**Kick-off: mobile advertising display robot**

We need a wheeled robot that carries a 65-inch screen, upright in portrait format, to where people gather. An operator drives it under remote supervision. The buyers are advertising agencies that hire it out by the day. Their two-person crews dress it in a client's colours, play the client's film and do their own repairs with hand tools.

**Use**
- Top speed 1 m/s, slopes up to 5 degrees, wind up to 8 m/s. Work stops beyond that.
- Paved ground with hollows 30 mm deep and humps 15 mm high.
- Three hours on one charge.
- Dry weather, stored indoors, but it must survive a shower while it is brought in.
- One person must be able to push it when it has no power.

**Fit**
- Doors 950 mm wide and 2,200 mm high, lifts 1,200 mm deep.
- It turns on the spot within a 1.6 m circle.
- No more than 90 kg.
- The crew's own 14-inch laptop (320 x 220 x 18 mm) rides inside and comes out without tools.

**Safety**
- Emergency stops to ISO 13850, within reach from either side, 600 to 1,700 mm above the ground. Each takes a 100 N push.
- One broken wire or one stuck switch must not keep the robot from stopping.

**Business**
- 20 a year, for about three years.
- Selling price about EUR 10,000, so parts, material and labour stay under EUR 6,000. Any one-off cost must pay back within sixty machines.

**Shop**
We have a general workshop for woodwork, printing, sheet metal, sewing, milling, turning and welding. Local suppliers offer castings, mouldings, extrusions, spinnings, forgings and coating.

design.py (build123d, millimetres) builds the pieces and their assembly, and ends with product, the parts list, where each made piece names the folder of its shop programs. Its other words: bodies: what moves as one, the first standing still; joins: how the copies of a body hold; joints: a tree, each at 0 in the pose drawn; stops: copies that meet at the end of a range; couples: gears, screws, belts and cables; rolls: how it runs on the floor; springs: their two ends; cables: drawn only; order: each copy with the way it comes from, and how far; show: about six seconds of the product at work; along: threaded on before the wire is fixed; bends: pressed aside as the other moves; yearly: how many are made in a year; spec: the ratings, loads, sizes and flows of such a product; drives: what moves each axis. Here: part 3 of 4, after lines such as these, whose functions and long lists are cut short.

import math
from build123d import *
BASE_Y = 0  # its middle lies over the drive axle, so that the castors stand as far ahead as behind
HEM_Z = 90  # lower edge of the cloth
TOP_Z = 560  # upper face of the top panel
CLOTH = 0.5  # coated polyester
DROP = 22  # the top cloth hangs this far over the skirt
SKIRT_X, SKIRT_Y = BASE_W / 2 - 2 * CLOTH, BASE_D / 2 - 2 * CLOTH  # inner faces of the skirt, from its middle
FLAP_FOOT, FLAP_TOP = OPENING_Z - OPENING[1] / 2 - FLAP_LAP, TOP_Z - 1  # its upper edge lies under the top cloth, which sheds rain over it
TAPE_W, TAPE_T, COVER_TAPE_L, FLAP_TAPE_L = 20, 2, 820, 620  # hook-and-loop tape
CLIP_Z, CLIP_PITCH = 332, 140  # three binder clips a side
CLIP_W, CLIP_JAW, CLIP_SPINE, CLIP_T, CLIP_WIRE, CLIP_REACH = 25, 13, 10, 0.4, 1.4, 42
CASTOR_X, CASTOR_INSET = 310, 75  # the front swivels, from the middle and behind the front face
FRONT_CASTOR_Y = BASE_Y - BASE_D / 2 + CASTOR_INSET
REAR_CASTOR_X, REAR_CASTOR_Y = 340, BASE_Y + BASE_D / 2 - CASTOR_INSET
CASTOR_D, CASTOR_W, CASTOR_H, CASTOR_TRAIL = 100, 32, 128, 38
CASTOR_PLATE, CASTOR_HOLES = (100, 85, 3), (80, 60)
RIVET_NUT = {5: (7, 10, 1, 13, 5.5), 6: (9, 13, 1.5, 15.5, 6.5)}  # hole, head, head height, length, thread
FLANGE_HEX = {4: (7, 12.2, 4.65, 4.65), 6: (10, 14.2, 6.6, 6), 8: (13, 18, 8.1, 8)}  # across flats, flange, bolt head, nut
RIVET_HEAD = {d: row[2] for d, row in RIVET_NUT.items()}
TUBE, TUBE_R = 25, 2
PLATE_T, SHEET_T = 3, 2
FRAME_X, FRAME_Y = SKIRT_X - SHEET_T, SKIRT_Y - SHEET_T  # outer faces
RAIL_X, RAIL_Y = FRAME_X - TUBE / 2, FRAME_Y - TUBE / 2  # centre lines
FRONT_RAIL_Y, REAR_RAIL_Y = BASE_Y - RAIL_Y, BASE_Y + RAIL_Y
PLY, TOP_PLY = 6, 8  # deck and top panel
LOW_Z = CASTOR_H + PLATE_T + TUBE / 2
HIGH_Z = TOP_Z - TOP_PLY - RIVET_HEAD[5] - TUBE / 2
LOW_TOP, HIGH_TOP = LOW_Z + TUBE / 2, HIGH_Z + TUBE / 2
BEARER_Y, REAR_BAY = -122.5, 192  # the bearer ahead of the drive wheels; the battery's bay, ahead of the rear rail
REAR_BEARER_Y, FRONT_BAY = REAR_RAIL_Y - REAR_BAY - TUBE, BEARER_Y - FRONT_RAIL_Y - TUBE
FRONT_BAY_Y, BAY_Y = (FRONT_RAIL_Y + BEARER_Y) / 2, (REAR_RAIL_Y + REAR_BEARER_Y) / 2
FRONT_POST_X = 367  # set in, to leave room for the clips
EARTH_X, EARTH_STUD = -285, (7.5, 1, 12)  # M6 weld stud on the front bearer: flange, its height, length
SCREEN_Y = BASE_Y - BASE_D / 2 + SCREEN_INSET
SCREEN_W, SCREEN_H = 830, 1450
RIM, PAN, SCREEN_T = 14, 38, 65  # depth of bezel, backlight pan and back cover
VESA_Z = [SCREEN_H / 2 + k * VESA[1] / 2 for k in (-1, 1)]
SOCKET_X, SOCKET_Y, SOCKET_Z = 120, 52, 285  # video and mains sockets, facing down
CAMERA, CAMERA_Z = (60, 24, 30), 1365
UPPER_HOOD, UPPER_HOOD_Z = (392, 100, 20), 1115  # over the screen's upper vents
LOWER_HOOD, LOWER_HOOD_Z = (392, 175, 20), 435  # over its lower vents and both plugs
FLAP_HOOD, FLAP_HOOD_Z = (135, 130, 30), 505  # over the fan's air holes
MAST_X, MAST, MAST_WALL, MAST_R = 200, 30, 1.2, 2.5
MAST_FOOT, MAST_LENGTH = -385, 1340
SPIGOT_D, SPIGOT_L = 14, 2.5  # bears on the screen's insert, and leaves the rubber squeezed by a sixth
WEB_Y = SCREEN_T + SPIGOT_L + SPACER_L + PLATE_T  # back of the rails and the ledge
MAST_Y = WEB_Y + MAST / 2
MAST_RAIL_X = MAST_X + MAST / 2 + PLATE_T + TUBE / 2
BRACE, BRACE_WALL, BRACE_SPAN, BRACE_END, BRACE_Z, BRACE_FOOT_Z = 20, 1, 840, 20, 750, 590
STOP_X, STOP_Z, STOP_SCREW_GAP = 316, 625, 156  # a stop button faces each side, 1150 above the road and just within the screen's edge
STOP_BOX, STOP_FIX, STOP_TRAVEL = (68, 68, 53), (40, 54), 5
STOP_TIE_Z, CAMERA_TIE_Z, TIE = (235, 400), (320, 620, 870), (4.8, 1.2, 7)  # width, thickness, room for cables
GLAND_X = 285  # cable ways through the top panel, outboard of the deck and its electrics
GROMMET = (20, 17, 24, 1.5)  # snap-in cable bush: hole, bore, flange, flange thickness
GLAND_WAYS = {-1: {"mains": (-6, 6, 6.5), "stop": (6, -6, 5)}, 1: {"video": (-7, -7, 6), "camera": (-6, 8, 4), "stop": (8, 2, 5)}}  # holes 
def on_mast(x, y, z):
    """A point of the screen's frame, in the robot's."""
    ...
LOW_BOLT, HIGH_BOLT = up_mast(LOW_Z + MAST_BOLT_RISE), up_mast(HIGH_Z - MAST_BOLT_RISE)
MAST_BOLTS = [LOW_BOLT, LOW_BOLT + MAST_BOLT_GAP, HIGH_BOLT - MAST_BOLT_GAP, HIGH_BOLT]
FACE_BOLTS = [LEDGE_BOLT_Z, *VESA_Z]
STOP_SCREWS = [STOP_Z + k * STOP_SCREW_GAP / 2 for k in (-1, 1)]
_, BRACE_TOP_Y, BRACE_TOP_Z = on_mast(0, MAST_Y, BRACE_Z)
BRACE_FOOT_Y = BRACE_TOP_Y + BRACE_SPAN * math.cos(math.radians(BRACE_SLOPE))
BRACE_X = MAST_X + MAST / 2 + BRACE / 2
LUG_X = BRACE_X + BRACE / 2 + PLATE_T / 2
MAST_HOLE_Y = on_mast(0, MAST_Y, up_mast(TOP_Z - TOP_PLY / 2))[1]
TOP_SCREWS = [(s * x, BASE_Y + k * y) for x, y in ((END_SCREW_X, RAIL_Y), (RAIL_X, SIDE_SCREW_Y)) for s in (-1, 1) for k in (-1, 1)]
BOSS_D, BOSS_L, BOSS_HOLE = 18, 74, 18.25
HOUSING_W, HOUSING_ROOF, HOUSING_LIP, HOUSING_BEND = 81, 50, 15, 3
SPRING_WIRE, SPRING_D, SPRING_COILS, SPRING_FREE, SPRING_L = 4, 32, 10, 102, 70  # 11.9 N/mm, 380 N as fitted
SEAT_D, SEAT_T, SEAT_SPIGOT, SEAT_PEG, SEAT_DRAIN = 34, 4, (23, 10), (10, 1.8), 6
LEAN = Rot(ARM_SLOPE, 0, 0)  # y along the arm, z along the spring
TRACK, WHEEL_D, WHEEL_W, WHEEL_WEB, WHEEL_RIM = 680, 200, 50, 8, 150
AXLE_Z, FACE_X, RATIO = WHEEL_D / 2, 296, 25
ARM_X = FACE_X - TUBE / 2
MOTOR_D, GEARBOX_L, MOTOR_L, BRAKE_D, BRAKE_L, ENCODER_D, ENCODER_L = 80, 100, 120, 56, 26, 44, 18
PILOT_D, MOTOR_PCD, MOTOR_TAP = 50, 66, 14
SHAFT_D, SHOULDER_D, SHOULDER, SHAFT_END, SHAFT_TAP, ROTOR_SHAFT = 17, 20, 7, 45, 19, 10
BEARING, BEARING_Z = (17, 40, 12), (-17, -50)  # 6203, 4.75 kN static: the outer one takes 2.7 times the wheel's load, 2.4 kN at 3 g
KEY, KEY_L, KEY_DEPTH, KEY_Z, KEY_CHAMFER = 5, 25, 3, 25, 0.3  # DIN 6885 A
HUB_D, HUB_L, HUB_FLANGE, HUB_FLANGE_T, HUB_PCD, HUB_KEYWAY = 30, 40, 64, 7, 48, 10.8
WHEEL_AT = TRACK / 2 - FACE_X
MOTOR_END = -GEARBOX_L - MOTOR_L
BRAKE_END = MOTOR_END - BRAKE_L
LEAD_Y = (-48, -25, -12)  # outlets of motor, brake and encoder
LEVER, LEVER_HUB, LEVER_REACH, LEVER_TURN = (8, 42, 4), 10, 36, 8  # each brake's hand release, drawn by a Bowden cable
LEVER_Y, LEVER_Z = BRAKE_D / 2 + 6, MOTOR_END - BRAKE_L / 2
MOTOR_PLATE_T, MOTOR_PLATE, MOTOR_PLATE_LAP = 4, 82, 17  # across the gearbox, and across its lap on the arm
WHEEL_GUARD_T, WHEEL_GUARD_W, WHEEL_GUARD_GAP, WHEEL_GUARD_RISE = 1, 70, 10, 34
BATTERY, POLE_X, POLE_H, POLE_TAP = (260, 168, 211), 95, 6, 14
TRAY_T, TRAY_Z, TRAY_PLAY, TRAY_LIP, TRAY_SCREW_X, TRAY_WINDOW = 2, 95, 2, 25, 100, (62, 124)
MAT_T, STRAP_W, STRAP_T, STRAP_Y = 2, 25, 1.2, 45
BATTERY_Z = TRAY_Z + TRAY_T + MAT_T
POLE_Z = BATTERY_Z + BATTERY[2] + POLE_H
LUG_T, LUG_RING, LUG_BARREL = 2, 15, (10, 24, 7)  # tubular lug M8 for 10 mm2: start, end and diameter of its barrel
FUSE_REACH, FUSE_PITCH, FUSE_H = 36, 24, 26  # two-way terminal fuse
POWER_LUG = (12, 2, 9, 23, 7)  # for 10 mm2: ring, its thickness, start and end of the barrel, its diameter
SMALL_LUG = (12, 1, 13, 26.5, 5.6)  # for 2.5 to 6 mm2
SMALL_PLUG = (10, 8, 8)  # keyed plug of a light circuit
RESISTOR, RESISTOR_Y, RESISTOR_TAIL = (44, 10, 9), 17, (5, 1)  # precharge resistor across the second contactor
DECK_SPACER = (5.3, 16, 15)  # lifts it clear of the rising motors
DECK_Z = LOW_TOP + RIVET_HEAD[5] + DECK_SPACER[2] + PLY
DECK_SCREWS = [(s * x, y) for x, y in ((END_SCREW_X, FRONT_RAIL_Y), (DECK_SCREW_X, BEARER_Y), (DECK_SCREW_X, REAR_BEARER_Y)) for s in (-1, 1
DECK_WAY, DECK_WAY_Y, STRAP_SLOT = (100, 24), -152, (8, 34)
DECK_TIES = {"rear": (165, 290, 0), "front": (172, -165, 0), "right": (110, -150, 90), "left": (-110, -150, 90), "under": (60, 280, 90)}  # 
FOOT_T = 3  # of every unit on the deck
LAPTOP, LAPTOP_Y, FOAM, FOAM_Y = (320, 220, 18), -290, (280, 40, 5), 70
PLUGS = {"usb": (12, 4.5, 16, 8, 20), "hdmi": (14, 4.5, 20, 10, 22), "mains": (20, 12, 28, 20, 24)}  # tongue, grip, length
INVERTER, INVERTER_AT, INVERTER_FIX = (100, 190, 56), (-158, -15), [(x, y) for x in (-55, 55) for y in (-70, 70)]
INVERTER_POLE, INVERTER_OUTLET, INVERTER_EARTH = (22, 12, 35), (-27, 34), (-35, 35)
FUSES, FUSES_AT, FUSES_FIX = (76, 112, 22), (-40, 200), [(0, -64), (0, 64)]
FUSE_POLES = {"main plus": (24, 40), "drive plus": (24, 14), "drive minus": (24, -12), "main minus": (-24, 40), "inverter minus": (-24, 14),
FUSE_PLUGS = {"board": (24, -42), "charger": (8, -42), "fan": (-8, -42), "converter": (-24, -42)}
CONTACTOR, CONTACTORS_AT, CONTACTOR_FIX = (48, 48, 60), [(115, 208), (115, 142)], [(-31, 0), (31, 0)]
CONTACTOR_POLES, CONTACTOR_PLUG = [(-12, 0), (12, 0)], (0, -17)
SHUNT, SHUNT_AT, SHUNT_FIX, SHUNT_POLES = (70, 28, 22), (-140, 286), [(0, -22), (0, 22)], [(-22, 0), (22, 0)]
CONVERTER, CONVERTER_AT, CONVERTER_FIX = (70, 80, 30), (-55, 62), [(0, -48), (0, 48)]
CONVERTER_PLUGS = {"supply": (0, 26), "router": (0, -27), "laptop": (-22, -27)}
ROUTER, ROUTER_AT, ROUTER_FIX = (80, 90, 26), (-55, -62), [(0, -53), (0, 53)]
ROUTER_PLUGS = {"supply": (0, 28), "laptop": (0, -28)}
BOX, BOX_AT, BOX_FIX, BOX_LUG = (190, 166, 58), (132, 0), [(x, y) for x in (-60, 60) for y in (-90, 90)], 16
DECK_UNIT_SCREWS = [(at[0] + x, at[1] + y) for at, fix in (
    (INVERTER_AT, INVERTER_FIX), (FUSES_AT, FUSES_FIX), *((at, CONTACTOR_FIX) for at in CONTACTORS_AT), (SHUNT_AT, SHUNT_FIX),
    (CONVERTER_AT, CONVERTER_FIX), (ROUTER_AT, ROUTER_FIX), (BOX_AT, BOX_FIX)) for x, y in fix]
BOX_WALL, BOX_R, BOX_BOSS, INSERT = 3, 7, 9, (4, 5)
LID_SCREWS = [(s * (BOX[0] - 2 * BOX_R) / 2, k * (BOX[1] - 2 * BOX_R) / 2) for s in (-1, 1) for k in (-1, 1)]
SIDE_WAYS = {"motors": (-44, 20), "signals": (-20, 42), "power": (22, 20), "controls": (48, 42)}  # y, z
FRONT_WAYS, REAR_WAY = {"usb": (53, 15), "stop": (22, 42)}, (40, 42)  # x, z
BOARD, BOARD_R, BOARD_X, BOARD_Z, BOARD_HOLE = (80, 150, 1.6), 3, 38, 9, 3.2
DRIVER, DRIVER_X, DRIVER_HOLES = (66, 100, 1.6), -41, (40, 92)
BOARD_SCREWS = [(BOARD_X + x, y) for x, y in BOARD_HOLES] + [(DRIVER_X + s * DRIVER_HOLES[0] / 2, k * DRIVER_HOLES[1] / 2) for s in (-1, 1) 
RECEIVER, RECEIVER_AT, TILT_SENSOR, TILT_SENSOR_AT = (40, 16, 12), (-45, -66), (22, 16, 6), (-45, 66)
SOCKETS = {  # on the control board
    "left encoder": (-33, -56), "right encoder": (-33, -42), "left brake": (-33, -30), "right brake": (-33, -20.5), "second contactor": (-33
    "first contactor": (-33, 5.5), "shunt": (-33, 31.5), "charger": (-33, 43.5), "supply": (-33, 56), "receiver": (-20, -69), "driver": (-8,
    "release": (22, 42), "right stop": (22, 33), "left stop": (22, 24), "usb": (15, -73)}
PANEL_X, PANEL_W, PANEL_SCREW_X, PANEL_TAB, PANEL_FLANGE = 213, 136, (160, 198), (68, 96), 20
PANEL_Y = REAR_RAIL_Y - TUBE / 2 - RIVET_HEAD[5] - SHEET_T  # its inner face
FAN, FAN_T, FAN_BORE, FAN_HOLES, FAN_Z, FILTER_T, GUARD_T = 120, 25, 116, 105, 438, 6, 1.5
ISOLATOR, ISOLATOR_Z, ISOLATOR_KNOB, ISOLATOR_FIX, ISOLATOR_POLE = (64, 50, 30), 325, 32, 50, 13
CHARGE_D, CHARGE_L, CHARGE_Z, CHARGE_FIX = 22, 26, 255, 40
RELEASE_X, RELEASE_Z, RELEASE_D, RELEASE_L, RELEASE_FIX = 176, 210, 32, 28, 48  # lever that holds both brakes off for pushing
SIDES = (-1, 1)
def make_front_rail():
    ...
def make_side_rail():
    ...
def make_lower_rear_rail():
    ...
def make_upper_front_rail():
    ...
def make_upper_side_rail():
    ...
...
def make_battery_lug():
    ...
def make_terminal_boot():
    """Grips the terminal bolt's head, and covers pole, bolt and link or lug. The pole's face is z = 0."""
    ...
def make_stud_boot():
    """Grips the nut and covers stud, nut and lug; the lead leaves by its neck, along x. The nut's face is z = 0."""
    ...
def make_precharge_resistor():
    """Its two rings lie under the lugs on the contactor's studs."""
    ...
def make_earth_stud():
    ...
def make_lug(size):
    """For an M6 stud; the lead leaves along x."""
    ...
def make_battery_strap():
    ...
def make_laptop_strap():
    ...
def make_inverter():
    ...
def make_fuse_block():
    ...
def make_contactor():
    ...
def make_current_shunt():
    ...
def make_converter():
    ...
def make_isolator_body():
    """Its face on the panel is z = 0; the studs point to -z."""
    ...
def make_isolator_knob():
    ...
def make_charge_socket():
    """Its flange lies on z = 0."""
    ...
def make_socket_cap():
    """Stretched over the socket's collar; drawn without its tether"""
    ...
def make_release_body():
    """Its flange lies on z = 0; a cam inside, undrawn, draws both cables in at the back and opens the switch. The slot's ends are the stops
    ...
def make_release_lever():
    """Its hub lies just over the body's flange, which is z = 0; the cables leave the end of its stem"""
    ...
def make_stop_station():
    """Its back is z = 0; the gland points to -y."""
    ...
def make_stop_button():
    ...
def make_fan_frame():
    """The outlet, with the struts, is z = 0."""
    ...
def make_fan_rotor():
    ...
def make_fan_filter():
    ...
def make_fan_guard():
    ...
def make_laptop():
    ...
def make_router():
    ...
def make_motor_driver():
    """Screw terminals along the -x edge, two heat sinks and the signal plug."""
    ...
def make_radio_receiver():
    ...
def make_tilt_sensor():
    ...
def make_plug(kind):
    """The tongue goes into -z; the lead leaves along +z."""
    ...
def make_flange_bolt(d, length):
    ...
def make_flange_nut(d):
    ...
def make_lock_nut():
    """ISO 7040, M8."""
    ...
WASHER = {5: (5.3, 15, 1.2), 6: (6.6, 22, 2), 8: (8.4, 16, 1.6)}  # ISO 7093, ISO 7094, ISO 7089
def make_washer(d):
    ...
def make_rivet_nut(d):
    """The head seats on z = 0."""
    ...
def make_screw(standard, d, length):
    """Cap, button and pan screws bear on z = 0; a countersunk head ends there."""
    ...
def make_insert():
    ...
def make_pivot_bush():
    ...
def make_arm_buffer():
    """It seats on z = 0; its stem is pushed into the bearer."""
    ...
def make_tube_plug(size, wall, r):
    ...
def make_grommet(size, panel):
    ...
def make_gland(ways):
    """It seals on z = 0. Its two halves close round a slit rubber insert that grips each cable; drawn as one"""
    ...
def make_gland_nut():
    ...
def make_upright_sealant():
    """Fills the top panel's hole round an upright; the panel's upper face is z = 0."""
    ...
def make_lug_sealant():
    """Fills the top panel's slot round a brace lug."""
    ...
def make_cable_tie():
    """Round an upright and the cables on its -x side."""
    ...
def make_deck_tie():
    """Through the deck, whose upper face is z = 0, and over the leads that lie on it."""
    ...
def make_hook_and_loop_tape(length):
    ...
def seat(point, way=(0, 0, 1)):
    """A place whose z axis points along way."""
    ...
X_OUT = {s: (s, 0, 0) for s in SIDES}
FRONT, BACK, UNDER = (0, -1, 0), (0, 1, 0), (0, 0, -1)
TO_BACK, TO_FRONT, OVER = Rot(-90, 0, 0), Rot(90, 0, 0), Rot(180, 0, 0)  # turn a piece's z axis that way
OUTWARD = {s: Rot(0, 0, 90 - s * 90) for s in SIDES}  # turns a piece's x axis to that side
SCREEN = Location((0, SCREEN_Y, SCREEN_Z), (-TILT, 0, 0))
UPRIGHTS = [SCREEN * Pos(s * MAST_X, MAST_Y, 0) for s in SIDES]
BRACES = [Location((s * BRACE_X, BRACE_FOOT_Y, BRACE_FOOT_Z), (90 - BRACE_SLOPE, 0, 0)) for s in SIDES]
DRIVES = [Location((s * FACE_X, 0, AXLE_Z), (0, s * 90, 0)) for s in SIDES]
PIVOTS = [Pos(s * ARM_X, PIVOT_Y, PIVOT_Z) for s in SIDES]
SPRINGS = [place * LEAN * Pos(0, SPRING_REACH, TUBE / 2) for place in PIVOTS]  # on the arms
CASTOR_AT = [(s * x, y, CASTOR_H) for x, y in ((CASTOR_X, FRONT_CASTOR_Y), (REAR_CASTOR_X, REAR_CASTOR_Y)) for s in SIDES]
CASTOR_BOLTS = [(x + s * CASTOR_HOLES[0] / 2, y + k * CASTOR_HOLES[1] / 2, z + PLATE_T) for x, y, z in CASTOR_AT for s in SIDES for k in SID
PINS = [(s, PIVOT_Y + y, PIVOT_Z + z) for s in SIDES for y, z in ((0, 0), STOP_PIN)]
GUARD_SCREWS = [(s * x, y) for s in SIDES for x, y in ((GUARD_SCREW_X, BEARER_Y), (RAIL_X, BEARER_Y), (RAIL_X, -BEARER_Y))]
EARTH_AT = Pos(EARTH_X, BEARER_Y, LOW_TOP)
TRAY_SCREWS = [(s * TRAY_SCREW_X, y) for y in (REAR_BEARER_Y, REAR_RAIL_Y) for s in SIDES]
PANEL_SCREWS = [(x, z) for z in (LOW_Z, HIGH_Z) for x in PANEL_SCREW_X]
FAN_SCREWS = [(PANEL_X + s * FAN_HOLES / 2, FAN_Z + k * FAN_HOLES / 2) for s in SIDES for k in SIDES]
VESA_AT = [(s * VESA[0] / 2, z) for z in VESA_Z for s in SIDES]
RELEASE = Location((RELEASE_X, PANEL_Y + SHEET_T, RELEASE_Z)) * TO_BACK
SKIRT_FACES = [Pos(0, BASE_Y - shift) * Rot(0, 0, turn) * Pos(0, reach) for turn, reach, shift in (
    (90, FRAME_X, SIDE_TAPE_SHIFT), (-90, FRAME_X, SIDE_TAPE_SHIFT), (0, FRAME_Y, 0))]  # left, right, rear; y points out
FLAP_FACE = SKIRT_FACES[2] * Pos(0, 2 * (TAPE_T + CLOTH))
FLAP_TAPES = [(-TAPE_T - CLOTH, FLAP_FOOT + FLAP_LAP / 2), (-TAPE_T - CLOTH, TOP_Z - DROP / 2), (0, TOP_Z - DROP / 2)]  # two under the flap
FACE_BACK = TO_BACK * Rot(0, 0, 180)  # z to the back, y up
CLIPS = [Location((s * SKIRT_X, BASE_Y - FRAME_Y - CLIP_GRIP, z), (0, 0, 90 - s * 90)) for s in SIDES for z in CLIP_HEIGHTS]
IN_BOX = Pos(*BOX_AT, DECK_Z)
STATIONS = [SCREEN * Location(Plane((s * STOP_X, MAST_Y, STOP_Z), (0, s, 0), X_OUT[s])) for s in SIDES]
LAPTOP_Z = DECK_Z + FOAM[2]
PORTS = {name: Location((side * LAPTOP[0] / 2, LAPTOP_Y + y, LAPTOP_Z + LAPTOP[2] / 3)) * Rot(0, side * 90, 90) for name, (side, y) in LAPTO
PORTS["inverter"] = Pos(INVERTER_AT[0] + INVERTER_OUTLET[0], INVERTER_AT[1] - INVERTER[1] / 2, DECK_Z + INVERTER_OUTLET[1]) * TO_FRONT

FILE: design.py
PORTS["screen mains"], PORTS["screen video"] = (SCREEN * Pos(s * SOCKET_X, SOCKET_Y, SOCKET_Z) * OVER for s in SIDES)
USB_PORTS = ("board", "camera", "router", "power")


def bolt_circle(pcd, z):
    return [place * Rot(0, 0, 45 + 90 * k) * Pos(pcd / 2, 0, z) for place in DRIVES for k in range(4)]


def on_unit(at, size, point, turn=0, lift=0):
    """A place on top of one of the deck's units."""
    return Location((at[0] + point[0], at[1] + point[1], DECK_Z + size[2] + lift), (0, 0, turn))


# The power studs: each place lies under the lug, whose lead leaves along x.
STUDS = {name: on_unit(FUSES_AT, FUSES, at, 180 * (at[0] < 0)) for name, at in FUSE_POLES.items()}
STUDS |= {f"{which} {end}": on_unit(at, CONTACTOR, pole, 180 * (pole[0] < 0), lift)
          for which, at, lift, ends in zip(("first", "second"), CONTACTORS_AT, (0, RESISTOR_TAIL[1]), (("in", "out"), ("out", "in"))) for end, pole in zip(ends, CONTACTOR_POLES)}
STUDS |= {name: on_unit(SHUNT_AT, SHUNT, at, turn) for name, at, turn in zip(("battery minus", "load minus"), SHUNT_POLES, (90, -90))}
DECK_STUDS = list(STUDS)
STUDS |= {name: Location((POLE_X + FUSE_REACH, BAY_Y - y, POLE_Z + FUSE_H), (0, 0, turn)) for name, y, turn in (("main fuse", 0, 90), ("charge fuse", FUSE_PITCH, 0))}
STUDS |= {name: Pos(PANEL_X + s * ISOLATOR_POLE, PANEL_Y - ISOLATOR[2], ISOLATOR_Z) * TO_FRONT * Rot(0, 0, turn) for name, s, turn in (("isolator in", -1, 180), ("isolator out", 1, -90))}
LIGHT_STUDS = ["inverter minus", "inverter plus", "charge fuse"]
HEAVY_STUDS, LIVE_STUDS = [name for name in STUDS if name not in LIGHT_STUDS], [name for name in STUDS if "minus" not in name]
LUGS = {name: SMALL_LUG if name in LIGHT_STUDS else POWER_LUG for name in STUDS}

if __name__ == "__main__":
    side_rail, upper_side_rail, castor_rail, mast_rail, post = make_side_rail(), make_upper_side_rail(), make_castor_rail(), make_mast_rail(), make_post()
    edge_strip, front_pad, mast_plate, brace_lug = make_edge_strip(), make_castor_pad(), make_mast_plate(), make_brace_lug()
    cheek, roof = make_housing_cheek(), make_housing_roof()
    arm, boss, bush, pin, spring, spring_seat = make_swing_arm(), make_pivot_boss(), make_pivot_bush(), make_pivot_pin(), make_spring(), make_spring_seat()
    rear_pad, castor_plate, castor_fork, castor_wheel = make_rear_castor_pad(), make_castor_plate(), make_castor_fork(), make_castor_wheel()
    motor_plate, case, shaft, stator, rotor, brake = make_motor_plate(), make_gearbox_case(), make_output_shaft(), make_motor_stator(), make_motor_rotor(), make_brake_body()

    inner, outer, seal, disc, magnet, reader = make_output_bearing_inner(), make_output_bearing_outer(), make_shaft_seal(), make_brake_disc(), make_encoder_ring(), make_encoder_reader()
    buffer, brake_lever, wheel_guard, pole_boot, stud_boot = make_arm_buffer(), make_brake_lever(), make_wheel_guard(), make_terminal_boot(), make_stud_boot()
    key, hub, centre, tyre = make_shaft_key(), make_wheel_hub(), make_wheel_centre(), make_drive_tyre()
    upright, brace, mast_sleeve, brace_sleeve, rail = make_upright(), make_brace(), make_mast_sleeve(), make_brace_sleeve(), make_screen_rail()
    mast_cap, brace_cap = make_tube_plug(MAST, MAST_WALL, MAST_R), make_tube_plug(BRACE, BRACE_WALL, TUBE_R)
    spacer, damper, led_strip, speaker = make_screen_spacer(), make_screen_washer(), make_led_strip(), make_screen_speaker()
    clip, handle, tie, band, pad = make_clip_body(), make_clip_handle(), make_cable_tie(), make_battery_strap(), make_laptop_pad()
    tape, flap_tape, deck_tie = make_hook_and_loop_tape(COVER_TAPE_L), make_hook_and_loop_tape(FLAP_TAPE_L), make_deck_tie()
    gland_nut, upright_sealant, lug_sealant = make_gland_nut(), make_upright_sealant(), make_lug_sealant()
    box_grommet, insert, deck_spacer = make_grommet(GROMMET, BOX_WALL), make_insert(), ring(*DECK_SPACER)
    contactor, power_lug, small_lug = make_contactor(), make_lug(POWER_LUG), make_lug(SMALL_LUG)
    stop_bracket, station, button = make_stop_bracket(), make_stop_station(), make_stop_button()
    plug = {kind: make_plug(kind) for kind in PLUGS}
    m8 = {length: make_flange_bolt(8, length) for length in (12, 16, 35, 40, 45, 60)}
    m4 = {length: make_screw("ISO7380", 4, length) for length in (10, 12, 16, 40)}
    m3 = {length: make_screw("ISO7045", 3, length) for length in (6, 8)}
    m5 = {length: make_screw("ISO7380", 5, length) for length in (16, 35)}
    m6 = {length: make_flange_bolt(6, length) for length in (16, 20)}
    m6_cap, m5_sunk = make_screw("ISO4762", 6, 16), make_screw("ISO10642", 5, 25)
    nut = {d: make_flange_nut(d) for d in FLANGE_HEX}
    lock_nut, washer = make_lock_nut(), {d: make_washer(d) for d in WASHER}
    rivet_nut = {d: make_rivet_nut(d) for d in RIVET_NUT}

    assembly = Compound(children=[
        Location((0, FRONT_RAIL_Y, LOW_Z)) * make_front_rail(),  # Front rail-1
        *[Location((s * RAIL_X, BASE_Y, LOW_Z), (0, 0, s * 90)) * Rot(0, 90 - s * 90, 0) * side_rail for s in SIDES],  # Side rail
        Location((0, REAR_RAIL_Y, LOW_Z), (0, 0, 180)) * make_lower_rear_rail(),  # Lower rear rail-1
        Location((0, FRONT_RAIL_Y, HIGH_Z)) * make_upper_front_rail(),  # Upper front rail-1
        *[Location((s * RAIL_X, BASE_Y, HIGH_Z), (0, 0, s * 90)) * upper_side_rail for s in SIDES],  # Upper side rail
        Location((0, REAR_RAIL_Y, HIGH_Z), (0, 0, 180)) * make_upper_rear_rail(),  # Upper rear rail-1
        Location((0, BEARER_Y, LOW_Z)) * make_bearer(),  # Bearer-1
        Location((0, REAR_BEARER_Y, LOW_Z)) * make_rear_bearer(),  # Rear bearer-1
        *[Location((s * MAST_RAIL_X, FRONT_BAY_Y, LOW_Z), (0, 0, 90)) * castor_rail for s in SIDES],  # Castor rail
        *[Location((s * MAST_RAIL_X, BASE_Y, HIGH_Z), (0, 0, 90)) * mast_rail for s in SIDES],  # Mast rail
        *[Location((s * x, y, (LOW_Z + HIGH_Z) / 2)) * Rot(0, -90, 0) * Rot(90 + s * 90, 0, 0) * post for x, y in ((FRONT_POST_X, FRONT_RAIL_Y), (RAIL_X, REAR_RAIL_Y)) for s in SIDES],  # Post
        *[Location((s * SKIRT_X, BASE_Y - FRAME_Y - SHEET_T / 2, CLIP_Z), (0, 90 - s * 90, 0)) * TO_FRONT * edge_strip for s in SIDES],  # Edge strip
        *[Location((s * CASTOR_X, FRONT_CASTOR_Y, CASTOR_H + PLATE_T / 2), (0, 90 - s * 90, 0)) * front_pad for s in SIDES],  # Castor pad
        *[Location((s * REAR_CASTOR_X, REAR_CASTOR_Y, CASTOR_H + PLATE_T / 2), (0, 90 - s * 90, 0)) * rear_pad for s in SIDES],  # Rear castor pad
        *[Location(on_mast(s * (MAST_X + (MAST + PLATE_T) / 2), MAST_Y, z), (turn, 0, 0)) * Location(Plane.YZ) * mast_plate for z, turn in ((LOW_BOLT, 0), (HIGH_BOLT, 180)) for s in SIDES],  # Mast plate
        *[Location((s * LUG_X, BRACE_FOOT_Y, BRACE_FOOT_Z)) * Location(Plane.YZ) * brace_lug for s in SIDES],  # Brace lug
        *[place * Pos(s * (HOUSING_W - SHEET_T) / 2, 0, 0) * Location(Plane.YZ) * cheek for place in PIVOTS for s in SIDES],  # Housing cheek
        *[place * Pos(0, 0, SPRING_L + 2 * SEAT_T) * roof for place in SPRINGS],  # Housing roof
        EARTH_AT * make_earth_stud(),  # Earth stud-1
        EARTH_AT * Pos(0, 0, EARTH_STUD[1]) * small_lug,  # Earth lug-1
        EARTH_AT * Pos(0, 0, EARTH_STUD[1] + SMALL_LUG[1]) * nut[6],  # Earth nut-1
        *[Location((x, y, LOW_TOP)) * rivet_nut[6] for x, y in TRAY_SCREWS],  # Tray rivet nut
        *[Location((x, y, LOW_TOP)) * rivet_nut[5] for x, y in DECK_SCREWS],  # Deck rivet nut
        *[Location((x, y, HIGH_TOP)) * rivet_nut[5] for x, y in TOP_SCREWS],  # Top rivet nut
        *[seat((x, REAR_RAIL_Y - TUBE / 2, z), FRONT) * rivet_nut[5] for x, z in PANEL_SCREWS],  # Panel rivet nut
        *[Location((x, y, LOW_TOP)) * rivet_nut[5] for x, y in GUARD_SCREWS],  # Guard rivet nut

        *[Location(at) * castor_plate for at in CASTOR_AT],  # Castor plate
        *[Location(at) * castor_fork for at in CASTOR_AT],  # Castor fork
        *[Location((x, y - CASTOR_TRAIL, CASTOR_D / 2), (0, 90, 0)) * castor_wheel for x, y, _ in CASTOR_AT],  # Castor wheel
        *[Location(at) * m8[16] for at in CASTOR_BOLTS],  # Castor bolt
        *[Location((x, y, CASTOR_H - CASTOR_PLATE[2])) * OVER * nut[8] for x, y, _ in CASTOR_BOLTS],  # Castor nut
        *[place * LEAN * arm for place in PIVOTS],  # Swing arm
        *[Location((s * (FACE_X + MOTOR_PLATE_T / 2), 0, AXLE_Z)) * Location(Plane.YZ) * motor_plate for s in SIDES],  # Motor plate
        *[place * Rot(0, 90, 0) * boss for place in PIVOTS],  # Pivot boss
        *[place * seat((s * BOSS_L / 2, 0, 0), X_OUT[s]) * bush for place in PIVOTS for s in SIDES],  # Pivot bush
        *[place * Pos(0, 0, z) * Rot(turn, 0, 0) * spring_seat for place in SPRINGS for z, turn in ((0, 0), (SPRING_L + 2 * SEAT_T, 180))],  # Spring seat
        *[place * Pos(0, 0, SEAT_T) * spring for place in SPRINGS],  # Spring
        *[Location((s * ARM_X, BEARER_Y, LOW_TOP - TUBE)) * OVER * buffer for s in SIDES],  # Arm buffer
        *[seat((s * (ARM_X - HOUSING_W / 2), y, z), X_OUT[-s]) * pin for s, y, z in PINS],  # Pivot pin
        *[seat((s * (ARM_X + HOUSING_W / 2), y, z), X_OUT[s]) * washer[8] for s, y, z in PINS],  # Pin washer
        *[seat((s * (ARM_X + HOUSING_W / 2 + WASHER[8][2]), y, z), X_OUT[s]) * lock_nut for s, y, z in PINS],  # Pin nut

        *[place * case for place in DRIVES],  # Gearbox case
        *[place * shaft for place in DRIVES],  # Output shaft
        *[place * Pos(0, 0, z) * inner for place in DRIVES for z in BEARING_Z],  # Output bearing inner ring
        *[place * Pos(0, 0, z) * outer for place in DRIVES for z in BEARING_Z],  # Output bearing outer ring
        *[place * Pos(0, 0, MOTOR_PLATE_T - 1) * seal for place in DRIVES],  # Shaft seal
        *[place * stator for place in DRIVES],  # Motor stator
        *[place * rotor for place in DRIVES],  # Motor rotor
        *[place * brake for place in DRIVES],  # Brake body
        *[place * Pos(0, LEVER_Y, LEVER_Z) * brake_lever for place in DRIVES],  # Brake lever
        *[place * Pos(0, 0, MOTOR_END - 5.8) * disc for place in DRIVES],  # Brake disc
        *[place * Pos(0, 0, BRAKE_END - 9) * magnet for place in DRIVES],  # Encoder ring
        *[place * Pos(0, 0, BRAKE_END) * reader for place in DRIVES],  # Encoder reader
        *[place * m6_cap for place in bolt_circle(MOTOR_PCD, MOTOR_PLATE_T)],  # Motor screw with thread lock
        *[place * Pos(SHAFT_D / 2 - KEY_DEPTH, 0, KEY_Z) * Rot(0, 90, 0) * key for place in DRIVES],  # Shaft key
        *[place * Pos(0, 0, SHOULDER) * hub for place in DRIVES],  # Wheel hub
        *[place * Pos(0, 0, SHOULDER + HUB_L) * washer[6] for place in DRIVES],  # Hub washer
        *[place * Pos(0, 0, SHOULDER + HUB_L + WASHER[6][2]) * m6[20] for place in DRIVES],  # Hub screw with thread lock
        *[place * Pos(0, 0, WHEEL_AT) * centre for place in DRIVES],  # Wheel centre
        *[place * Pos(0, 0, WHEEL_AT) * tyre for place in DRIVES],  # Drive tyre
        *[place * m6[16] for place in bolt_circle(HUB_PCD, WHEEL_AT + WHEEL_WEB / 2)],  # Wheel screw with thread lock
        *[Location((s * TRACK / 2, 0, WHEEL_GUARD_Z)) * OUTWARD[s] * wheel_guard for s in SIDES],  # Wheel guard
        *[Location((x, y, WHEEL_GUARD_Z + WHEEL_GUARD_T)) * m5[16] for x, y in GUARD_SCREWS],  # Guard screw with thread lock

        Location((0, BAY_Y, TRAY_Z)) * make_battery_tray(),  # Battery tray-1
        *[Location((x, y, LOW_TOP + RIVET_HEAD[6] + TRAY_T)) * m6[20] for x, y in TRAY_SCREWS],  # Tray bolt with thread lock
        Location((0, BAY_Y, TRAY_Z + TRAY_T)) * make_battery_mat(),  # Battery mat-1
        Location((0, BAY_Y, BATTERY_Z)) * make_battery(),  # Battery-1
        *[Location((0, BAY_Y + k * STRAP_Y, TRAY_Z)) * band for k in SIDES],  # Battery strap
        Location((POLE_X, BAY_Y, POLE_Z)) * make_main_fuse(),  # Main fuse-1
        Location((-POLE_X, BAY_Y, POLE_Z), (0, 0, 180)) * make_battery_lug(),  # Battery lug-1
        *[Location((s * POLE_X, BAY_Y, POLE_Z + LUG_T)) * m8[12] for s in SIDES],  # Terminal bolt
        *[Location((s * POLE_X, BAY_Y, POLE_Z), (0, 0, 90 - s * 90)) * pole_boot for s in SIDES],  # Terminal boot
        *[STUDS[name] * power_lug for name in HEAVY_STUDS],  # Power lug
        *[STUDS[name] * small_lug for name in LIGHT_STUDS],  # Small lug
        *[STUDS[name] * Pos(0, 0, LUGS[name][1]) * nut[6] for name in STUDS],  # Stud nut
        *[STUDS[name] * Pos(0, 0, LUGS[name][1]) * stud_boot for name in LIVE_STUDS],  # Stud boot

        Location((PANEL_X, PANEL_Y + SHEET_T, 0)) * TO_FRONT * make_service_panel(),  # Service panel-1
        *[seat((x, PANEL_Y, z), FRONT) * m5[16] for x, z in PANEL_SCREWS],  # Panel screw with thread lock
        Location((PANEL_X, PANEL_Y - FAN_T, FAN_Z)) * TO_BACK * make_fan_frame(),  # Fan frame-1
        Location((PANEL_X, PANEL_Y - FAN_T, FAN_Z)) * TO_BACK * make_fan_rotor(),  # Fan rotor-1
        Location((PANEL_X, PANEL_Y + SHEET_T, FAN_Z)) * TO_BACK * make_fan_filter(),  # Fan filter-1
        *[seat((x, PANEL_Y + SHEET_T + FILTER_T, z), BACK) * m4[40] for x, z in FAN_SCREWS],  # Fan screw
        Location((PANEL_X, PANEL_Y - FAN_T, FAN_Z)) * TO_FRONT * make_fan_guard(),  # Fan guard-1
        *[seat((x, PANEL_Y - FAN_T - GUARD_T, z), FRONT) * nut[4] for x, z in FAN_SCREWS],  # Fan nut
        Location((PANEL_X, PANEL_Y, ISOLATOR_Z)) * TO_BACK * make_isolator_body(),  # Isolator switch-1
        Location((PANEL_X, PANEL_Y, ISOLATOR_Z)) * TO_BACK * make_isolator_knob(),  # Isolator knob-1
        *[seat((PANEL_X + s * ISOLATOR_FIX / 2, PANEL_Y + SHEET_T, ISOLATOR_Z), BACK) * m4[10] for s in SIDES],  # Isolator screw
        Location((PANEL_X, PANEL_Y + SHEET_T, CHARGE_Z)) * TO_BACK * make_charge_socket(),  # Charge socket-1
        Location((PANEL_X, PANEL_Y + SHEET_T + FOOT_T, CHARGE_Z)) * FACE_BACK * make_socket_cap(),  # Socket cap-1
        *[seat((PANEL_X + s * CHARGE_FIX / 2, PANEL_Y + SHEET_T + FOOT_T, CHARGE_Z), BACK) * m4[12] for s in SIDES],  # Socket screw
        *[seat((PANEL_X + s * CHARGE_FIX / 2, PANEL_Y, CHARGE_Z), FRONT) * nut[4] for s in SIDES],  # Socket nut
        RELEASE * make_release_body(),  # Release body-1
        RELEASE * Pos(0, 0, FOOT_T) * make_release_lever(),  # Release lever-1
        *[RELEASE * Pos(0, s * RELEASE_FIX / 2, FOOT_T) * m4[12] for s in SIDES],  # Release screw
        *[RELEASE * Pos(0, s * RELEASE_FIX / 2, -SHEET_T) * OVER * nut[4] for s in SIDES],  # Release nut

        *[Location((x, y, LOW_TOP + RIVET_HEAD[5])) * deck_spacer for x, y in DECK_SCREWS],  # Deck spacer
        Location((0, 0, DECK_Z)) * make_equipment_deck(),  # Equipment deck-1
        *[Location((x, y, DECK_Z)) * washer[5] for x, y in DECK_SCREWS],  # Deck washer
        *[Location((x, y, DECK_Z + WASHER[5][2])) * m5[35] for x, y in DECK_SCREWS],  # Deck screw with thread lock
        *[Location((x, y, DECK_Z - PLY / 2), (180 * (name == "under"), 0, turn)) * Pos(0, 0, PLY / 2) * deck_tie for name, (x, y, turn) in DECK_TIES.items()],  # Deck tie
        Location((*INVERTER_AT, DECK_Z)) * make_inverter(),  # Inverter-1
        Location((*FUSES_AT, DECK_Z)) * make_fuse_block(),  # Fuse block-1
        *[Location((*at, DECK_Z)) * contactor for at in CONTACTORS_AT],  # Contactor
        on_unit(CONTACTORS_AT[1], CONTACTOR, (0, 0)) * make_precharge_resistor(),  # Precharge resistor-1
        Location((*SHUNT_AT, DECK_Z)) * make_current_shunt(),  # Current shunt-1
        Location((*CONVERTER_AT, DECK_Z)) * make_converter(),  # Converter-1
        Location((*ROUTER_AT, DECK_Z)) * make_router(),  # Mobile data router-1
        *[Location((x, y, DECK_Z + FOOT_T)) * m4[16] for x, y in DECK_UNIT_SCREWS],  # Unit screw
        *[Location((x, y, DECK_Z - PLY)) * OVER * nut[4] for x, y in DECK_UNIT_SCREWS],  # Unit nut
        *[Location((0, LAPTOP_Y + k * FOAM_Y, DECK_Z)) * pad for k in SIDES],  # Laptop pad
        Location((0, LAPTOP_Y, LAPTOP_Z)) * make_laptop(),  # Laptop-1
        Location((0, LAPTOP_Y, DECK_Z)) * make_laptop_strap(),  # Laptop strap-1
        *[PORTS[name] * plug["usb"] for name in USB_PORTS],  # USB plug
        *[PORTS[name] * plug["hdmi"] for name in ("video", "screen video")],  # HDMI plug
        *[PORTS[name] * plug["mains"] for name in ("inverter", "screen mains")],  # Mains plug

        IN_BOX * make_control_box(),  # Control box-1
        *[IN_BOX * Pos(*at, z) * insert for places, z in ((BOARD_SCREWS, BOARD_Z), (LID_SCREWS, BOX[2])) for at in places],  # Box insert
        *[IN_BOX * seat((-BOX[0] / 2, y, z), X_OUT[-1]) * box_grommet for y, z in SIDE_WAYS.values()],  # Box grommet
        *[IN_BOX * seat((x, -BOX[1] / 2, z), FRONT) * box_grommet for x, z in FRONT_WAYS.values()],  # Box grommet
        *[IN_BOX * seat((x, BOX[1] / 2, z), BACK) * box_grommet for x, z in [REAR_WAY]],  # Box grommet
        IN_BOX * Pos(BOARD_X, 0, BOARD_Z) * make_control_board(),  # Control board-1
        IN_BOX * Pos(DRIVER_X, 0, BOARD_Z) * make_motor_driver(),  # Motor driver-1
        *[IN_BOX * Pos(*at, BOARD_Z + BOARD[2]) * m3[6] for at in BOARD_SCREWS],  # Board screw
        IN_BOX * Pos(*RECEIVER_AT, BOX_WALL) * make_radio_receiver(),  # Radio receiver-1
        IN_BOX * Pos(*TILT_SENSOR_AT, BOX_WALL) * make_tilt_sensor(),  # Tilt sensor-1
        IN_BOX * Pos(0, 0, BOX[2]) * make_control_box_lid(),  # Control box lid-1
        *[IN_BOX * Pos(*at, BOX[2] + BOX_WALL) * m3[8] for at in LID_SCREWS],  # Lid screw

        Location((0, 0, TOP_Z)) * make_top_panel(),  # Top panel-1
        *[Location((x, y, TOP_Z - 0.1)) * m5_sunk for x, y in TOP_SCREWS],  # Top screw with thread lock
        Location((0, 0, TOP_Z)) * make_top_cloth(),  # Top cloth-1
        Location((0, BASE_Y - SKIRT_Y - CLOTH, HEM_Z)) * make_front_cloth(),  # Front cloth-1
        Location((-SKIRT_X - CLOTH, BASE_Y, HEM_Z), (0, 0, -90)) * make_left_cloth(),  # Left cloth-1
        Location((SKIRT_X + CLOTH, BASE_Y, HEM_Z), (0, 0, 90)) * make_right_cloth(),  # Right cloth-1
        Location((0, BASE_Y + SKIRT_Y + CLOTH, HEM_Z), (0, 0, 180)) * make_rear_cloth(),  # Rear cloth-1
        FLAP_FACE * Pos(0, 0, FLAP_FOOT) * TO_FRONT * make_service_flap(),  # Service flap-1
        FLAP_FACE * Pos(PANEL_X, 0, FLAP_HOOD_Z) * FACE_BACK * make_flap_hood(),  # Flap hood-1
        *[face * Pos(0, 0, z) * TO_BACK * tape for z in (LOW_Z, HIGH_Z) for face in SKIRT_FACES],  # Cover tape
        *[face * Pos(0, TAPE_T + CLOTH, TOP_Z - DROP / 2) * TO_BACK * tape for face in SKIRT_FACES[:2]],  # Top tape
        *[FLAP_FACE * Pos(0, y, z) * TO_BACK * flap_tape for y, z in FLAP_TAPES],  # Flap tape
        *[place * clip for place in CLIPS],  # Binder clip
        *[place * Pos(-CLIP_JAW, k * CLIP_EYE, 0) * handle for place in CLIPS for k in SIDES],  # Clip handle
        Location((-GLAND_X, MAST_HOLE_Y, TOP_Z)) * make_gland(GLAND_WAYS[-1]),  # Mains gland-1
        Location((GLAND_X, MAST_HOLE_Y, TOP_Z)) * make_gland(GLAND_WAYS[1]),  # Signal gland-1
        *[Location((s * GLAND_X, MAST_HOLE_Y, TOP_Z - TOP_PLY)) * OVER * gland_nut for s in SIDES],  # Gland nut
        *[Location((s * MAST_X, MAST_HOLE_Y, TOP_Z)) * upright_sealant for s in SIDES],  # Upright sealant
        *[Location((s * LUG_X, BRACE_FOOT_Y, TOP_Z)) * lug_sealant for s in SIDES],  # Lug sealant

        *[place * OUTWARD[s] * upright for s, place in zip(SIDES, UPRIGHTS)],  # Upright

        *[place * Pos(0, 0, z) * turn * mast_sleeve for place in UPRIGHTS for turn, zs in ((Rot(0, 90, 0), [*MAST_BOLTS, BRACE_Z]), (TO_BACK, FACE_BOLTS)) for z in zs],  # Mast sleeve
        *[place * Pos(0, 0, z) * Rot(turn, 0, 0) * mast_cap for place in UPRIGHTS for z, turn in ((MAST_FOOT, 180), (MAST_FOOT + MAST_LENGTH, 0))],  # Upright cap
        *[seat(on_mast(s * (MAST_X - MAST / 2), MAST_Y, z), X_OUT[-s]) * m8[45] for s in SIDES for z in MAST_BOLTS],  # Mast bolt
        *[seat(on_mast(s * (MAST_X + MAST / 2 + PLATE_T), MAST_Y, z), X_OUT[s]) * nut[8] for s in SIDES for z in MAST_BOLTS],  # Mast nut
        *[place * brace for place in BRACES],  # Brace
        *[place * Pos(0, 0, z) * Rot(0, 90, 0) * brace_sleeve for place in BRACES for z in (0, BRACE_SPAN)],  # Brace sleeve
        *[place * Pos(0, 0, z) * Rot(turn, 0, 0) * brace_cap for place in BRACES for z, turn in ((-BRACE_END, 180), (BRACE_SPAN + BRACE_END, 0))],  # Brace cap
        *[seat((s * (MAST_X - MAST / 2), BRACE_TOP_Y, BRACE_TOP_Z), X_OUT[-s]) * m8[60] for s in SIDES],  # Brace head bolt
        *[seat((s * (LUG_X + PLATE_T / 2), BRACE_FOOT_Y, BRACE_FOOT_Z), X_OUT[s]) * m8[35] for s in SIDES],  # Brace foot bolt
        *[seat((s * (BRACE_X + k * BRACE / 2), y, z), X_OUT[s * k]) * nut[8] for s in SIDES for k, y, z in ((1, BRACE_TOP_Y, BRACE_TOP_Z), (-1, BRACE_FOOT_Y, BRACE_FOOT_Z))],  # Brace nut
        Location((0, SCREEN_Y, LEDGE_Z)) * make_screen_ledge(),  # Screen ledge-1
        Location((0, SCREEN_Y, LEDGE_Z + SHEET_T)) * make_ledge_strip(),  # Ledge strip-1
        *[SCREEN * Pos(0, WEB_Y, z) * TO_FRONT * rail for z in VESA_Z],  # Screen rail
        *[SCREEN * Pos(s * MAST_X, MAST_Y + MAST / 2, z) * TO_BACK * m8[45] for z in FACE_BOLTS for s in SIDES],  # Rail bolt with thread lock
        *[SCREEN * Pos(s * MAST_X, WEB_Y - t, z) * TO_FRONT * nut[8] for z, t in zip(FACE_BOLTS, (SHEET_T, PLATE_T, PLATE_T)) for s in SIDES],  # Rail nut
        *[SCREEN * Pos(x, SCREEN_T, z) * TO_BACK * damper for x, z in VESA_AT],  # Screen washer
        *[SCREEN * Pos(x, SCREEN_T + SPIGOT_L, z) * TO_BACK * spacer for x, z in VESA_AT],  # Screen spacer
        *[SCREEN * Pos(x, WEB_Y, z) * TO_BACK * m8[40] for x, z in VESA_AT],  # Screen bolt with nylon patch
        *[place * Pos(0, z - STOP_Z, -STOP_STAND - RIVET_HEAD[5]) * rivet_nut[5] for place in STATIONS for z in STOP_SCREWS],  # Stop rivet nut
        *[place * stop_bracket for place in STATIONS],  # Stop bracket
        *[place * Pos(0, z - STOP_Z, SHEET_T - STOP_STAND) * m5[16] for place in STATIONS for z in STOP_SCREWS],  # Stop bracket screw with thread lock
        *[place * station for place in STATIONS],  # Emergency stop station
        *[place * button for place in STATIONS],  # Emergency stop button
        *[place * Pos(s * STOP_FIX[0] / 2, s * STOP_FIX[1] / 2, -SHEET_T) * OVER * m4[10] for place in STATIONS for s in SIDES],  # Station screw
        *[place * Pos(0, 0, z) * OUTWARD[-s] * tie for s, place in zip(SIDES, UPRIGHTS) for z in STOP_TIE_Z],  # Cable tie
        *[UPRIGHTS[1] * Pos(0, 0, z) * tie for z in CAMERA_TIE_Z],  # Cable tie

        SCREEN * make_screen_bezel(),  # Screen bezel-1
        SCREEN * make_lcd_panel(),  # LCD panel-1
        SCREEN * make_backlight_pan(),  # Backlight pan-1
        *[SCREEN * Pos(k * 120 - 300, PAN - 1, SCREEN_H / 2) * TO_FRONT * led_strip for k in range(6)],  # LED strip
        SCREEN * make_screen_back(),  # Screen back-1
        SCREEN * Pos(-20, PAN, 720) * TO_BACK * make_screen_power_board(),  # Screen power board-1
        SCREEN * Pos(20, PAN, 450) * TO_BACK * make_screen_video_board(),  # Screen video board-1
        SCREEN * Pos(200, PAN, SCREEN_H / 2) * TO_BACK * make_screen_timing_board(),  # Screen timing board-1
        *[SCREEN * Pos(245, PAN, SCREEN_H / 2 + k * 300) * TO_BACK * speaker for k in SIDES],  # Screen speaker
        SCREEN * Pos(0, PAN, CAMERA_Z) * TO_BACK * make_camera(),  # Camera-1
        SCREEN * Pos(0, SCREEN_T, UPPER_HOOD_Z) * FACE_BACK * make_upper_vent_hood(),  # Upper vent hood-1
        SCREEN * Pos(0, SCREEN_T, LOWER_HOOD_Z) * FACE_BACK * make_lower_vent_hood(),  # Lower vent hood-1
    ])


# ================================================================ cables
def cable(d, colour, *corners, bend=3.3):
    """A cable on the frame, straight from corner to corner, with bends of so many diameters' radius."""
    points = [Vector(c) for c in corners]
    ways = [(b - a).normalized() for a, b in zip(points, points[1:])]
    through = [(points[0], ways[0])]
    for corner, before, after in zip(points[1:], ways, ways[1:]):
        half = math.radians(before.get_angle(after)) / 2
        run = bend * d * math.tan(half)
        middle = (corner + (after - before).normalized() * bend * d * (1 / math.cos(half) - 1), (before + after).normalized())
        through += [(corner - before * run, before), *[middle] * (half > 0.9), (corner + after * run, after)]
    through.append((points[-1], ways[-1]))
    return {"d": d, "finish": colour + " plastic", "through": [["frame", [round(v, 2) for v in p], [round(v, 3) for v in w]] for p, w in through]}


def riding(line, first=(), last=()):
    """The same cable, with its first and last points on moving bodies; it hangs in a loop from them to the frame."""
    for points, carriers in ((line["through"], first), (line["through"][::-1], last)):
        for point, body in zip(points, carriers):
            point[0] = body
    return line


def rise(point, z):
    """A terminal, and the corner above it."""
    return [point, (*point[:2], z)]


def drop(point, z):
    return rise(point, z)[::-1]


def socket(name):
    return BOX_AT[0] + BOARD_X + SOCKETS[name][0], SOCKETS[name][1], DECK_Z + BOARD_Z + BOARD[2]


def lug(name, out):
    """The mouth of the lug on a stud, and a corner so far beyond it."""
    *_, end, barrel = LUGS[name]
    return [tuple((STUDS[name] * Pos(end + x, 0, barrel / 2)).position) for x in (0, out)]


def plugged(at, size, point):
    """The top of a keyed plug on one of the deck's units."""
    return tuple(on_unit(at, size, point, lift=SMALL_PLUG[2]).position)


def lead(port, kind, out):
    """The back of a plug, and a corner so far beyond it."""
    return [tuple((PORTS[port] * Pos(0, 0, PLUGS[kind][4] + z)).position) for z in (0, out)]


def way(name, x, dy=0, dz=0):
    """A point in line with one of the control box's side grommets."""
    return x, SIDE_WAYS[name][0] + dy, DECK_Z + SIDE_WAYS[name][1] + dz


def to_board(grommet, x, dy, dz, name):
    """In at a side grommet, over the driver and down into a socket."""
    return [way(grommet, x, dy, dz), way(grommet, TERMINAL_X, dy, dz), *drop(socket(name), way(grommet, x, dy, dz)[2])]


def through_top(side, name, low, high):
    """Up from a drip loop over the open road, through a gland."""
    x, y, _ = GLAND_WAYS[side][name]
    return [(side * GLAND_X + x, MAST_HOLE_Y + y, z) for z in (low, high)]


def to_station(side):
    """From a gland up the upright's outer side, and out to the stop button."""
    x, gland_x = side * (MAST_X + MAST / 2 + TIE[2] - 3), side * (STOP_X + 14)
    return [*(on_mast(x, MAST_Y, z) for z in (STOP_TIE_Z[0] - 25, STOP_TIE_Z[1] + 25)), *(on_mast(gland_x, MAST_Y, STOP_Z - z) for z in (110, STOP_BOX[1] / 2 + 22))]


def from_motor(side, z, y, x, d, colour, top, *corners):
    """From a gearmotor forward in a loop, which takes up the arm's travel, and up through the deck."""
    line = cable(d, colour, (side * (FACE_X + z), y, AXLE_Z), (side * x, y, AXLE_Z), (side * x, DECK_WAY_Y, LOOP_Z), (side * x, DECK_WAY_Y, top), *corners)
    return riding(line, [f"{HANDS[side > 0]} swing arm"] * 3)


def under_tie(name, aside, d, reach=18):
    """Along the deck and under one of its ties, toward the front or the left."""
    x, y, turn = DECK_TIES[name]
    z = DECK_Z - PLY - d / 2 if name == "under" else DECK_Z + d / 2
    return [tuple((Location((x, y, z), (0, 0, -turn)) * Pos(aside, along)).position) for along in (reach, -reach)]


def from_panel(aside, d):
    """Past the battery, over the deck's screw and under the rear tie."""
    return [(DECK_TIES["rear"][0] + aside, REAR_BEARER_Y + 8, DECK_Z + 20), *under_tie("rear", aside, d)]


def into_rear(aside, name):
    """Beside the contactors, in at the control box's rear grommet, and down into a socket."""
    x, z = BOX_AT[0] + REAR_WAY[0] + aside, DECK_Z + REAR_WAY[1] + aside
    return [(x, 170, DECK_Z + 10), (x, 110, z), (x, 66, z), *drop(socket(name), z)]


def from_front(aside, name):
    """Up from a socket, and out at the control box's stop grommet."""
    x, y, z = socket(name)
    return [*rise((x + aside, y, z), STOP_WAY[1]), *((across + aside, y, STOP_WAY[1]) for across, y in ((x, 0), (STOP_WAY[0], -65), (STOP_WAY[0], -102)))]


def to_brake(side, *corners):
    """A Bowden cable from the release lever, over the rear bearer, through the motor's lug to the brake's lever."""
    x, hand = RELEASE_X + 3 * side, HANDS[side > 0]
    line = cable(5, "black", (x, RELEASE_Y, RELEASE_Z), (x, RELEASE_Y - 30, RELEASE_Z), (x + 12, REAR_BEARER_Y + 50, BOWDEN_Z), *corners,
                 (side * BOWDEN_X, EYE_Y, AXLE_Z), (side * (EYE_X + LEVER[2] / 2), EYE_Y, AXLE_Z), bend=10)
    return riding(line, ["release lever"], [f"{hand} brake lever", f"{hand} swing arm"])


HANDS = ("left", "right")
TERMINAL_X = BOX_AT[0] + DRIVER_X - DRIVER[0] / 2
CHARGE_Y = PANEL_Y + SHEET_T - CHARGE_L
INVERTER_MINUS, INVERTER_PLUS = ([(INVERTER_AT[0] + s * INVERTER_POLE[0], INVERTER_AT[1] + INVERTER[1] / 2 + INVERTER_POLE[1] + y, DECK_Z + INVERTER_POLE[2]) for y in (26, 0)] for s in SIDES)
USB_WAY, STOP_WAY = ((BOX_AT[0] + x, DECK_Z + z) for x, z in FRONT_WAYS.values())
MOTORS_Z, SIGNALS_Z = (DECK_Z + SIDE_WAYS[name][1] for name in ("motors", "signals"))
FUSED = {name: plugged(FUSES_AT, FUSES, at) for name, at in FUSE_PLUGS.items()}
CONVERTED = {name: plugged(CONVERTER_AT, CONVERTER, at) for name, at in CONVERTER_PLUGS.items()}
ROUTED = {name: plugged(ROUTER_AT, ROUTER, at) for name, at in ROUTER_PLUGS.items()}
COILS = [plugged(at, CONTACTOR, CONTACTOR_PLUG) for at in CONTACTORS_AT]
EARTH_Y, EARTH_Z = INVERTER_AT[1] + INVERTER_EARTH[0], DECK_Z + INVERTER_EARTH[1]
LUG_Z = LOW_TOP + EARTH_STUD[1] + SMALL_LUG[4] / 2
MINUS_Z, RELEASE_Y = POLE_Z + LUG_BARREL[2] / 2, PANEL_Y + SHEET_T - RELEASE_L
EYE_X, EYE_Y = FACE_X + LEVER_Z, LEVER_Y + LEVER_REACH  # of the brakes' levers
LOOP_Z, BOWDEN_X, BOWDEN_Z = 70, 180, LOW_TOP + 4
CAMERA_X = MAST_X - MAST / 2 - TIE[2] / 2

# Supply rails
#   25.6 V, 50 Ah battery, 100 A - 80 A terminal fuse - isolator - fuse block; the return passes the shunt. 10 mm2; 63 A with both drives at their peak.
#   Drive rail, 25.6 V, 52 A at most: 60 A fuse - two contactors in series - two-channel driver on 10 mm2, 30 A a channel, limited to 26 (30 N m) - each motor (13 A, 15 N m rated) on 2 x 2.5 mm2.
#   The first contactor closes onto 47 ohms (0.55 A), which charge the driver's capacitors; a second later the other one bridges them.
#   Screen rail, 230 V, 0.7 A: 30 A fuse - 600 W sine inverter on 6 mm2 - double-insulated cord through the left gland.
#   The inverter's case is bonded to the frame at a stud of its own.
#   Computer rail: 7.5 A fuse - converter - 20 V, 3 A by USB-C to the laptop, and 12 V, 1 A to the router.
#   Control rail, 25.6 V, 1.3 A: 3 A fuse - control board, which makes its own 5 V. Fan: 0.15 A on a 1 A fuse.
#   Charge socket, 29.2 V, 10 A, on 2.5 mm2: plus to a 15 A fuse of its own on the battery's pole, minus to the negative bus, so that it charges with the isolator off.
# Loads and inputs on the control board
#   The stop chain has two channels, on four-core leads. The brake release (J15) and both stop buttons (J2, J14) each have one NC contact
#   in the plus of all coils and one in their return. A pulled plug or a broken core stops the robot; a short between the channels blows the fuse.
#   The watchdog reads both channels and refuses motion if they differ. It alone switches the contactors (J3, J16; Q1, Q2; 0.3 A each),
#   and at each start it reads from their auxiliary contacts that neither has welded.
#   Those contacts, in series, feed both brakes (J4, J5; Q3, Q4; 0.3 A each), which close when either contactor opens.
#   The charger's third pin (J12) makes the watchdog refuse motion.
#   Encoders J6, J7; driver J8; radio receiver J9; tilt sensor J10; shunt J11; USB to the laptop.
#   Only leads of one pin-out share a plug: JST XH for stop buttons (4 poles), brakes (2), receiver (3) and driver (5);
#   XA for contactors (4) and brake release (5); PH for encoders, tilt sensor and shunt (4) and the charger's pin (2); VH for the supply.
#   Camera, router and screen video plug into the laptop; camera and video cables pass the right gland, and a stop cable each gland.
# A lead of several cores is drawn as one, and ends at its socket without its housing
cables = [
    cable(6.5, "red", *lug("main fuse", 36.5), *lug("isolator in", 14)[::-1]),
    cable(6.5, "red", *lug("isolator out", 70), *from_panel(3.5, 6.5), *lug("main plus", 161.5)[::-1]),
    cable(6.5, "black", (-POLE_X - LUG_BARREL[1], BAY_Y, MINUS_Z), (SHUNT_AT[0] + SHUNT_POLES[0][0], BAY_Y, MINUS_Z), *lug("battery minus", 70)[::-1]),
    cable(6.5, "black", *lug("load minus", 23), lug("main minus", 0)[0]),
    cable(5.5, "red", *lug("inverter plus", 45.5), *INVERTER_PLUS),
    cable(5.5, "black", *lug("inverter minus", 89.5), *INVERTER_MINUS),
    cable(6.5, "red", *lug("drive plus", 14), *lug("first in", 14)[::-1]),
    cable(6.5, "red", *lug("first out", 25), *lug("second in", 25)[::-1]),
    cable(6.5, "red", *lug("second out", 70), way("power", 10, 3.5), way("power", TERMINAL_X, 3.5)),
    cable(6.5, "black", *lug("drive minus", 23), (30, 135, 200), (-2, 100, 198), way("power", -2, -3.5), way("power", TERMINAL_X, -3.5)),
    from_motor(-1, MOTOR_END, LEAD_Y[0], 40, 7, "black", MOTORS_Z, (-5, -122, MOTORS_Z), way("motors", -5, 3.6), way("motors", TERMINAL_X, 3.6)),
    from_motor(1, MOTOR_END, LEAD_Y[0], 40, 7, "black", MOTORS_Z, (8, -115, MOTORS_Z), way("motors", 8, -3.6), way("motors", TERMINAL_X, -3.6)),
    from_motor(-1, BRAKE_END, LEAD_Y[1], 22, 3.5, "orange", SIGNALS_Z + 2.6, *to_board("signals", -16, 2.6, 2.6, "left brake")),
    from_motor(1, BRAKE_END, LEAD_Y[1], 22, 3.5, "orange", SIGNALS_Z + 10, *to_board("signals", 4, 2.6, -2.6, "right brake")),
    from_motor(-1, BRAKE_END - ENCODER_L, LEAD_Y[2], 10, 4, "grey", SIGNALS_Z + 2.6, *to_board("signals", -8, -2.6, 2.6, "left encoder")),
    from_motor(1, BRAKE_END - ENCODER_L, LEAD_Y[2], 10, 4, "grey", SIGNALS_Z - 2.6, *to_board("signals", 18, -2.6, -2.6, "right encoder")),
    cable(4, "red", *rise(FUSED["board"], 260), (*way("controls", 18, 2.6)[:2], 260), *to_board("controls", 18, 2.6, 2.6, "supply")),
    cable(4, "orange", *rise(COILS[0], 280), (*way("controls", -6, -2.6)[:2], 280), *to_board("controls", -6, -2.6, -2.6, "first contactor")),
    cable(4, "orange", *rise(COILS[1], 270), (*way("controls", 18, -2.6)[:2], 270), *to_board("controls", 18, -2.6, 2.6, "second contactor")),
    cable(3.5, "grey", *rise(plugged(SHUNT_AT, SHUNT, (0, 0)), 246), (*way("controls", -6, 2.6)[:2], 246), *to_board("controls", -6, 2.6, -2.6, "shunt")),
    cable(3.5, "grey", (PANEL_X - 5, CHARGE_Y, CHARGE_Z), (PANEL_X - 5, CHARGE_Y - 25, CHARGE_Z), *from_panel(-6.5, 3.5), *into_rear(2.5, "charger")),
    cable(4, "red", (PANEL_X, CHARGE_Y, CHARGE_Z + 6), (PANEL_X, CHARGE_Y - 25, CHARGE_Z + 6), *lug("charge fuse", 25)[::-1]),
    cable(4, "black", (PANEL_X + 3, CHARGE_Y, CHARGE_Z - 2), (PANEL_X + 3, CHARGE_Y - 25, CHARGE_Z - 2), *from_panel(-2.2, 4), (150, 252, 230), (30, 252, 232), *drop(FUSED["charger"], 232)),
    cable(4, "yellow", (RELEASE_X - 8, RELEASE_Y, RELEASE_Z + 9), (RELEASE_X - 8, RELEASE_Y - 25, RELEASE_Z + 9), *from_panel(-10.6, 4), *into_rear(-2.5, "release")),
    cable(3.5, "black", *rise((252, PANEL_Y - FAN_T / 2, FAN_Z - FAN / 2), 240), *from_panel(9, 3.5), (165, 255, 238), (15, 258, 238), *drop(FUSED["fan"], 238)),
    cable(5, "black", *rise(FUSED["converter"], 236), *drop(CONVERTED["supply"], 236)),
    cable(3.5, "black", *rise(CONVERTED["router"], 232), *drop(ROUTED["supply"], 232)),
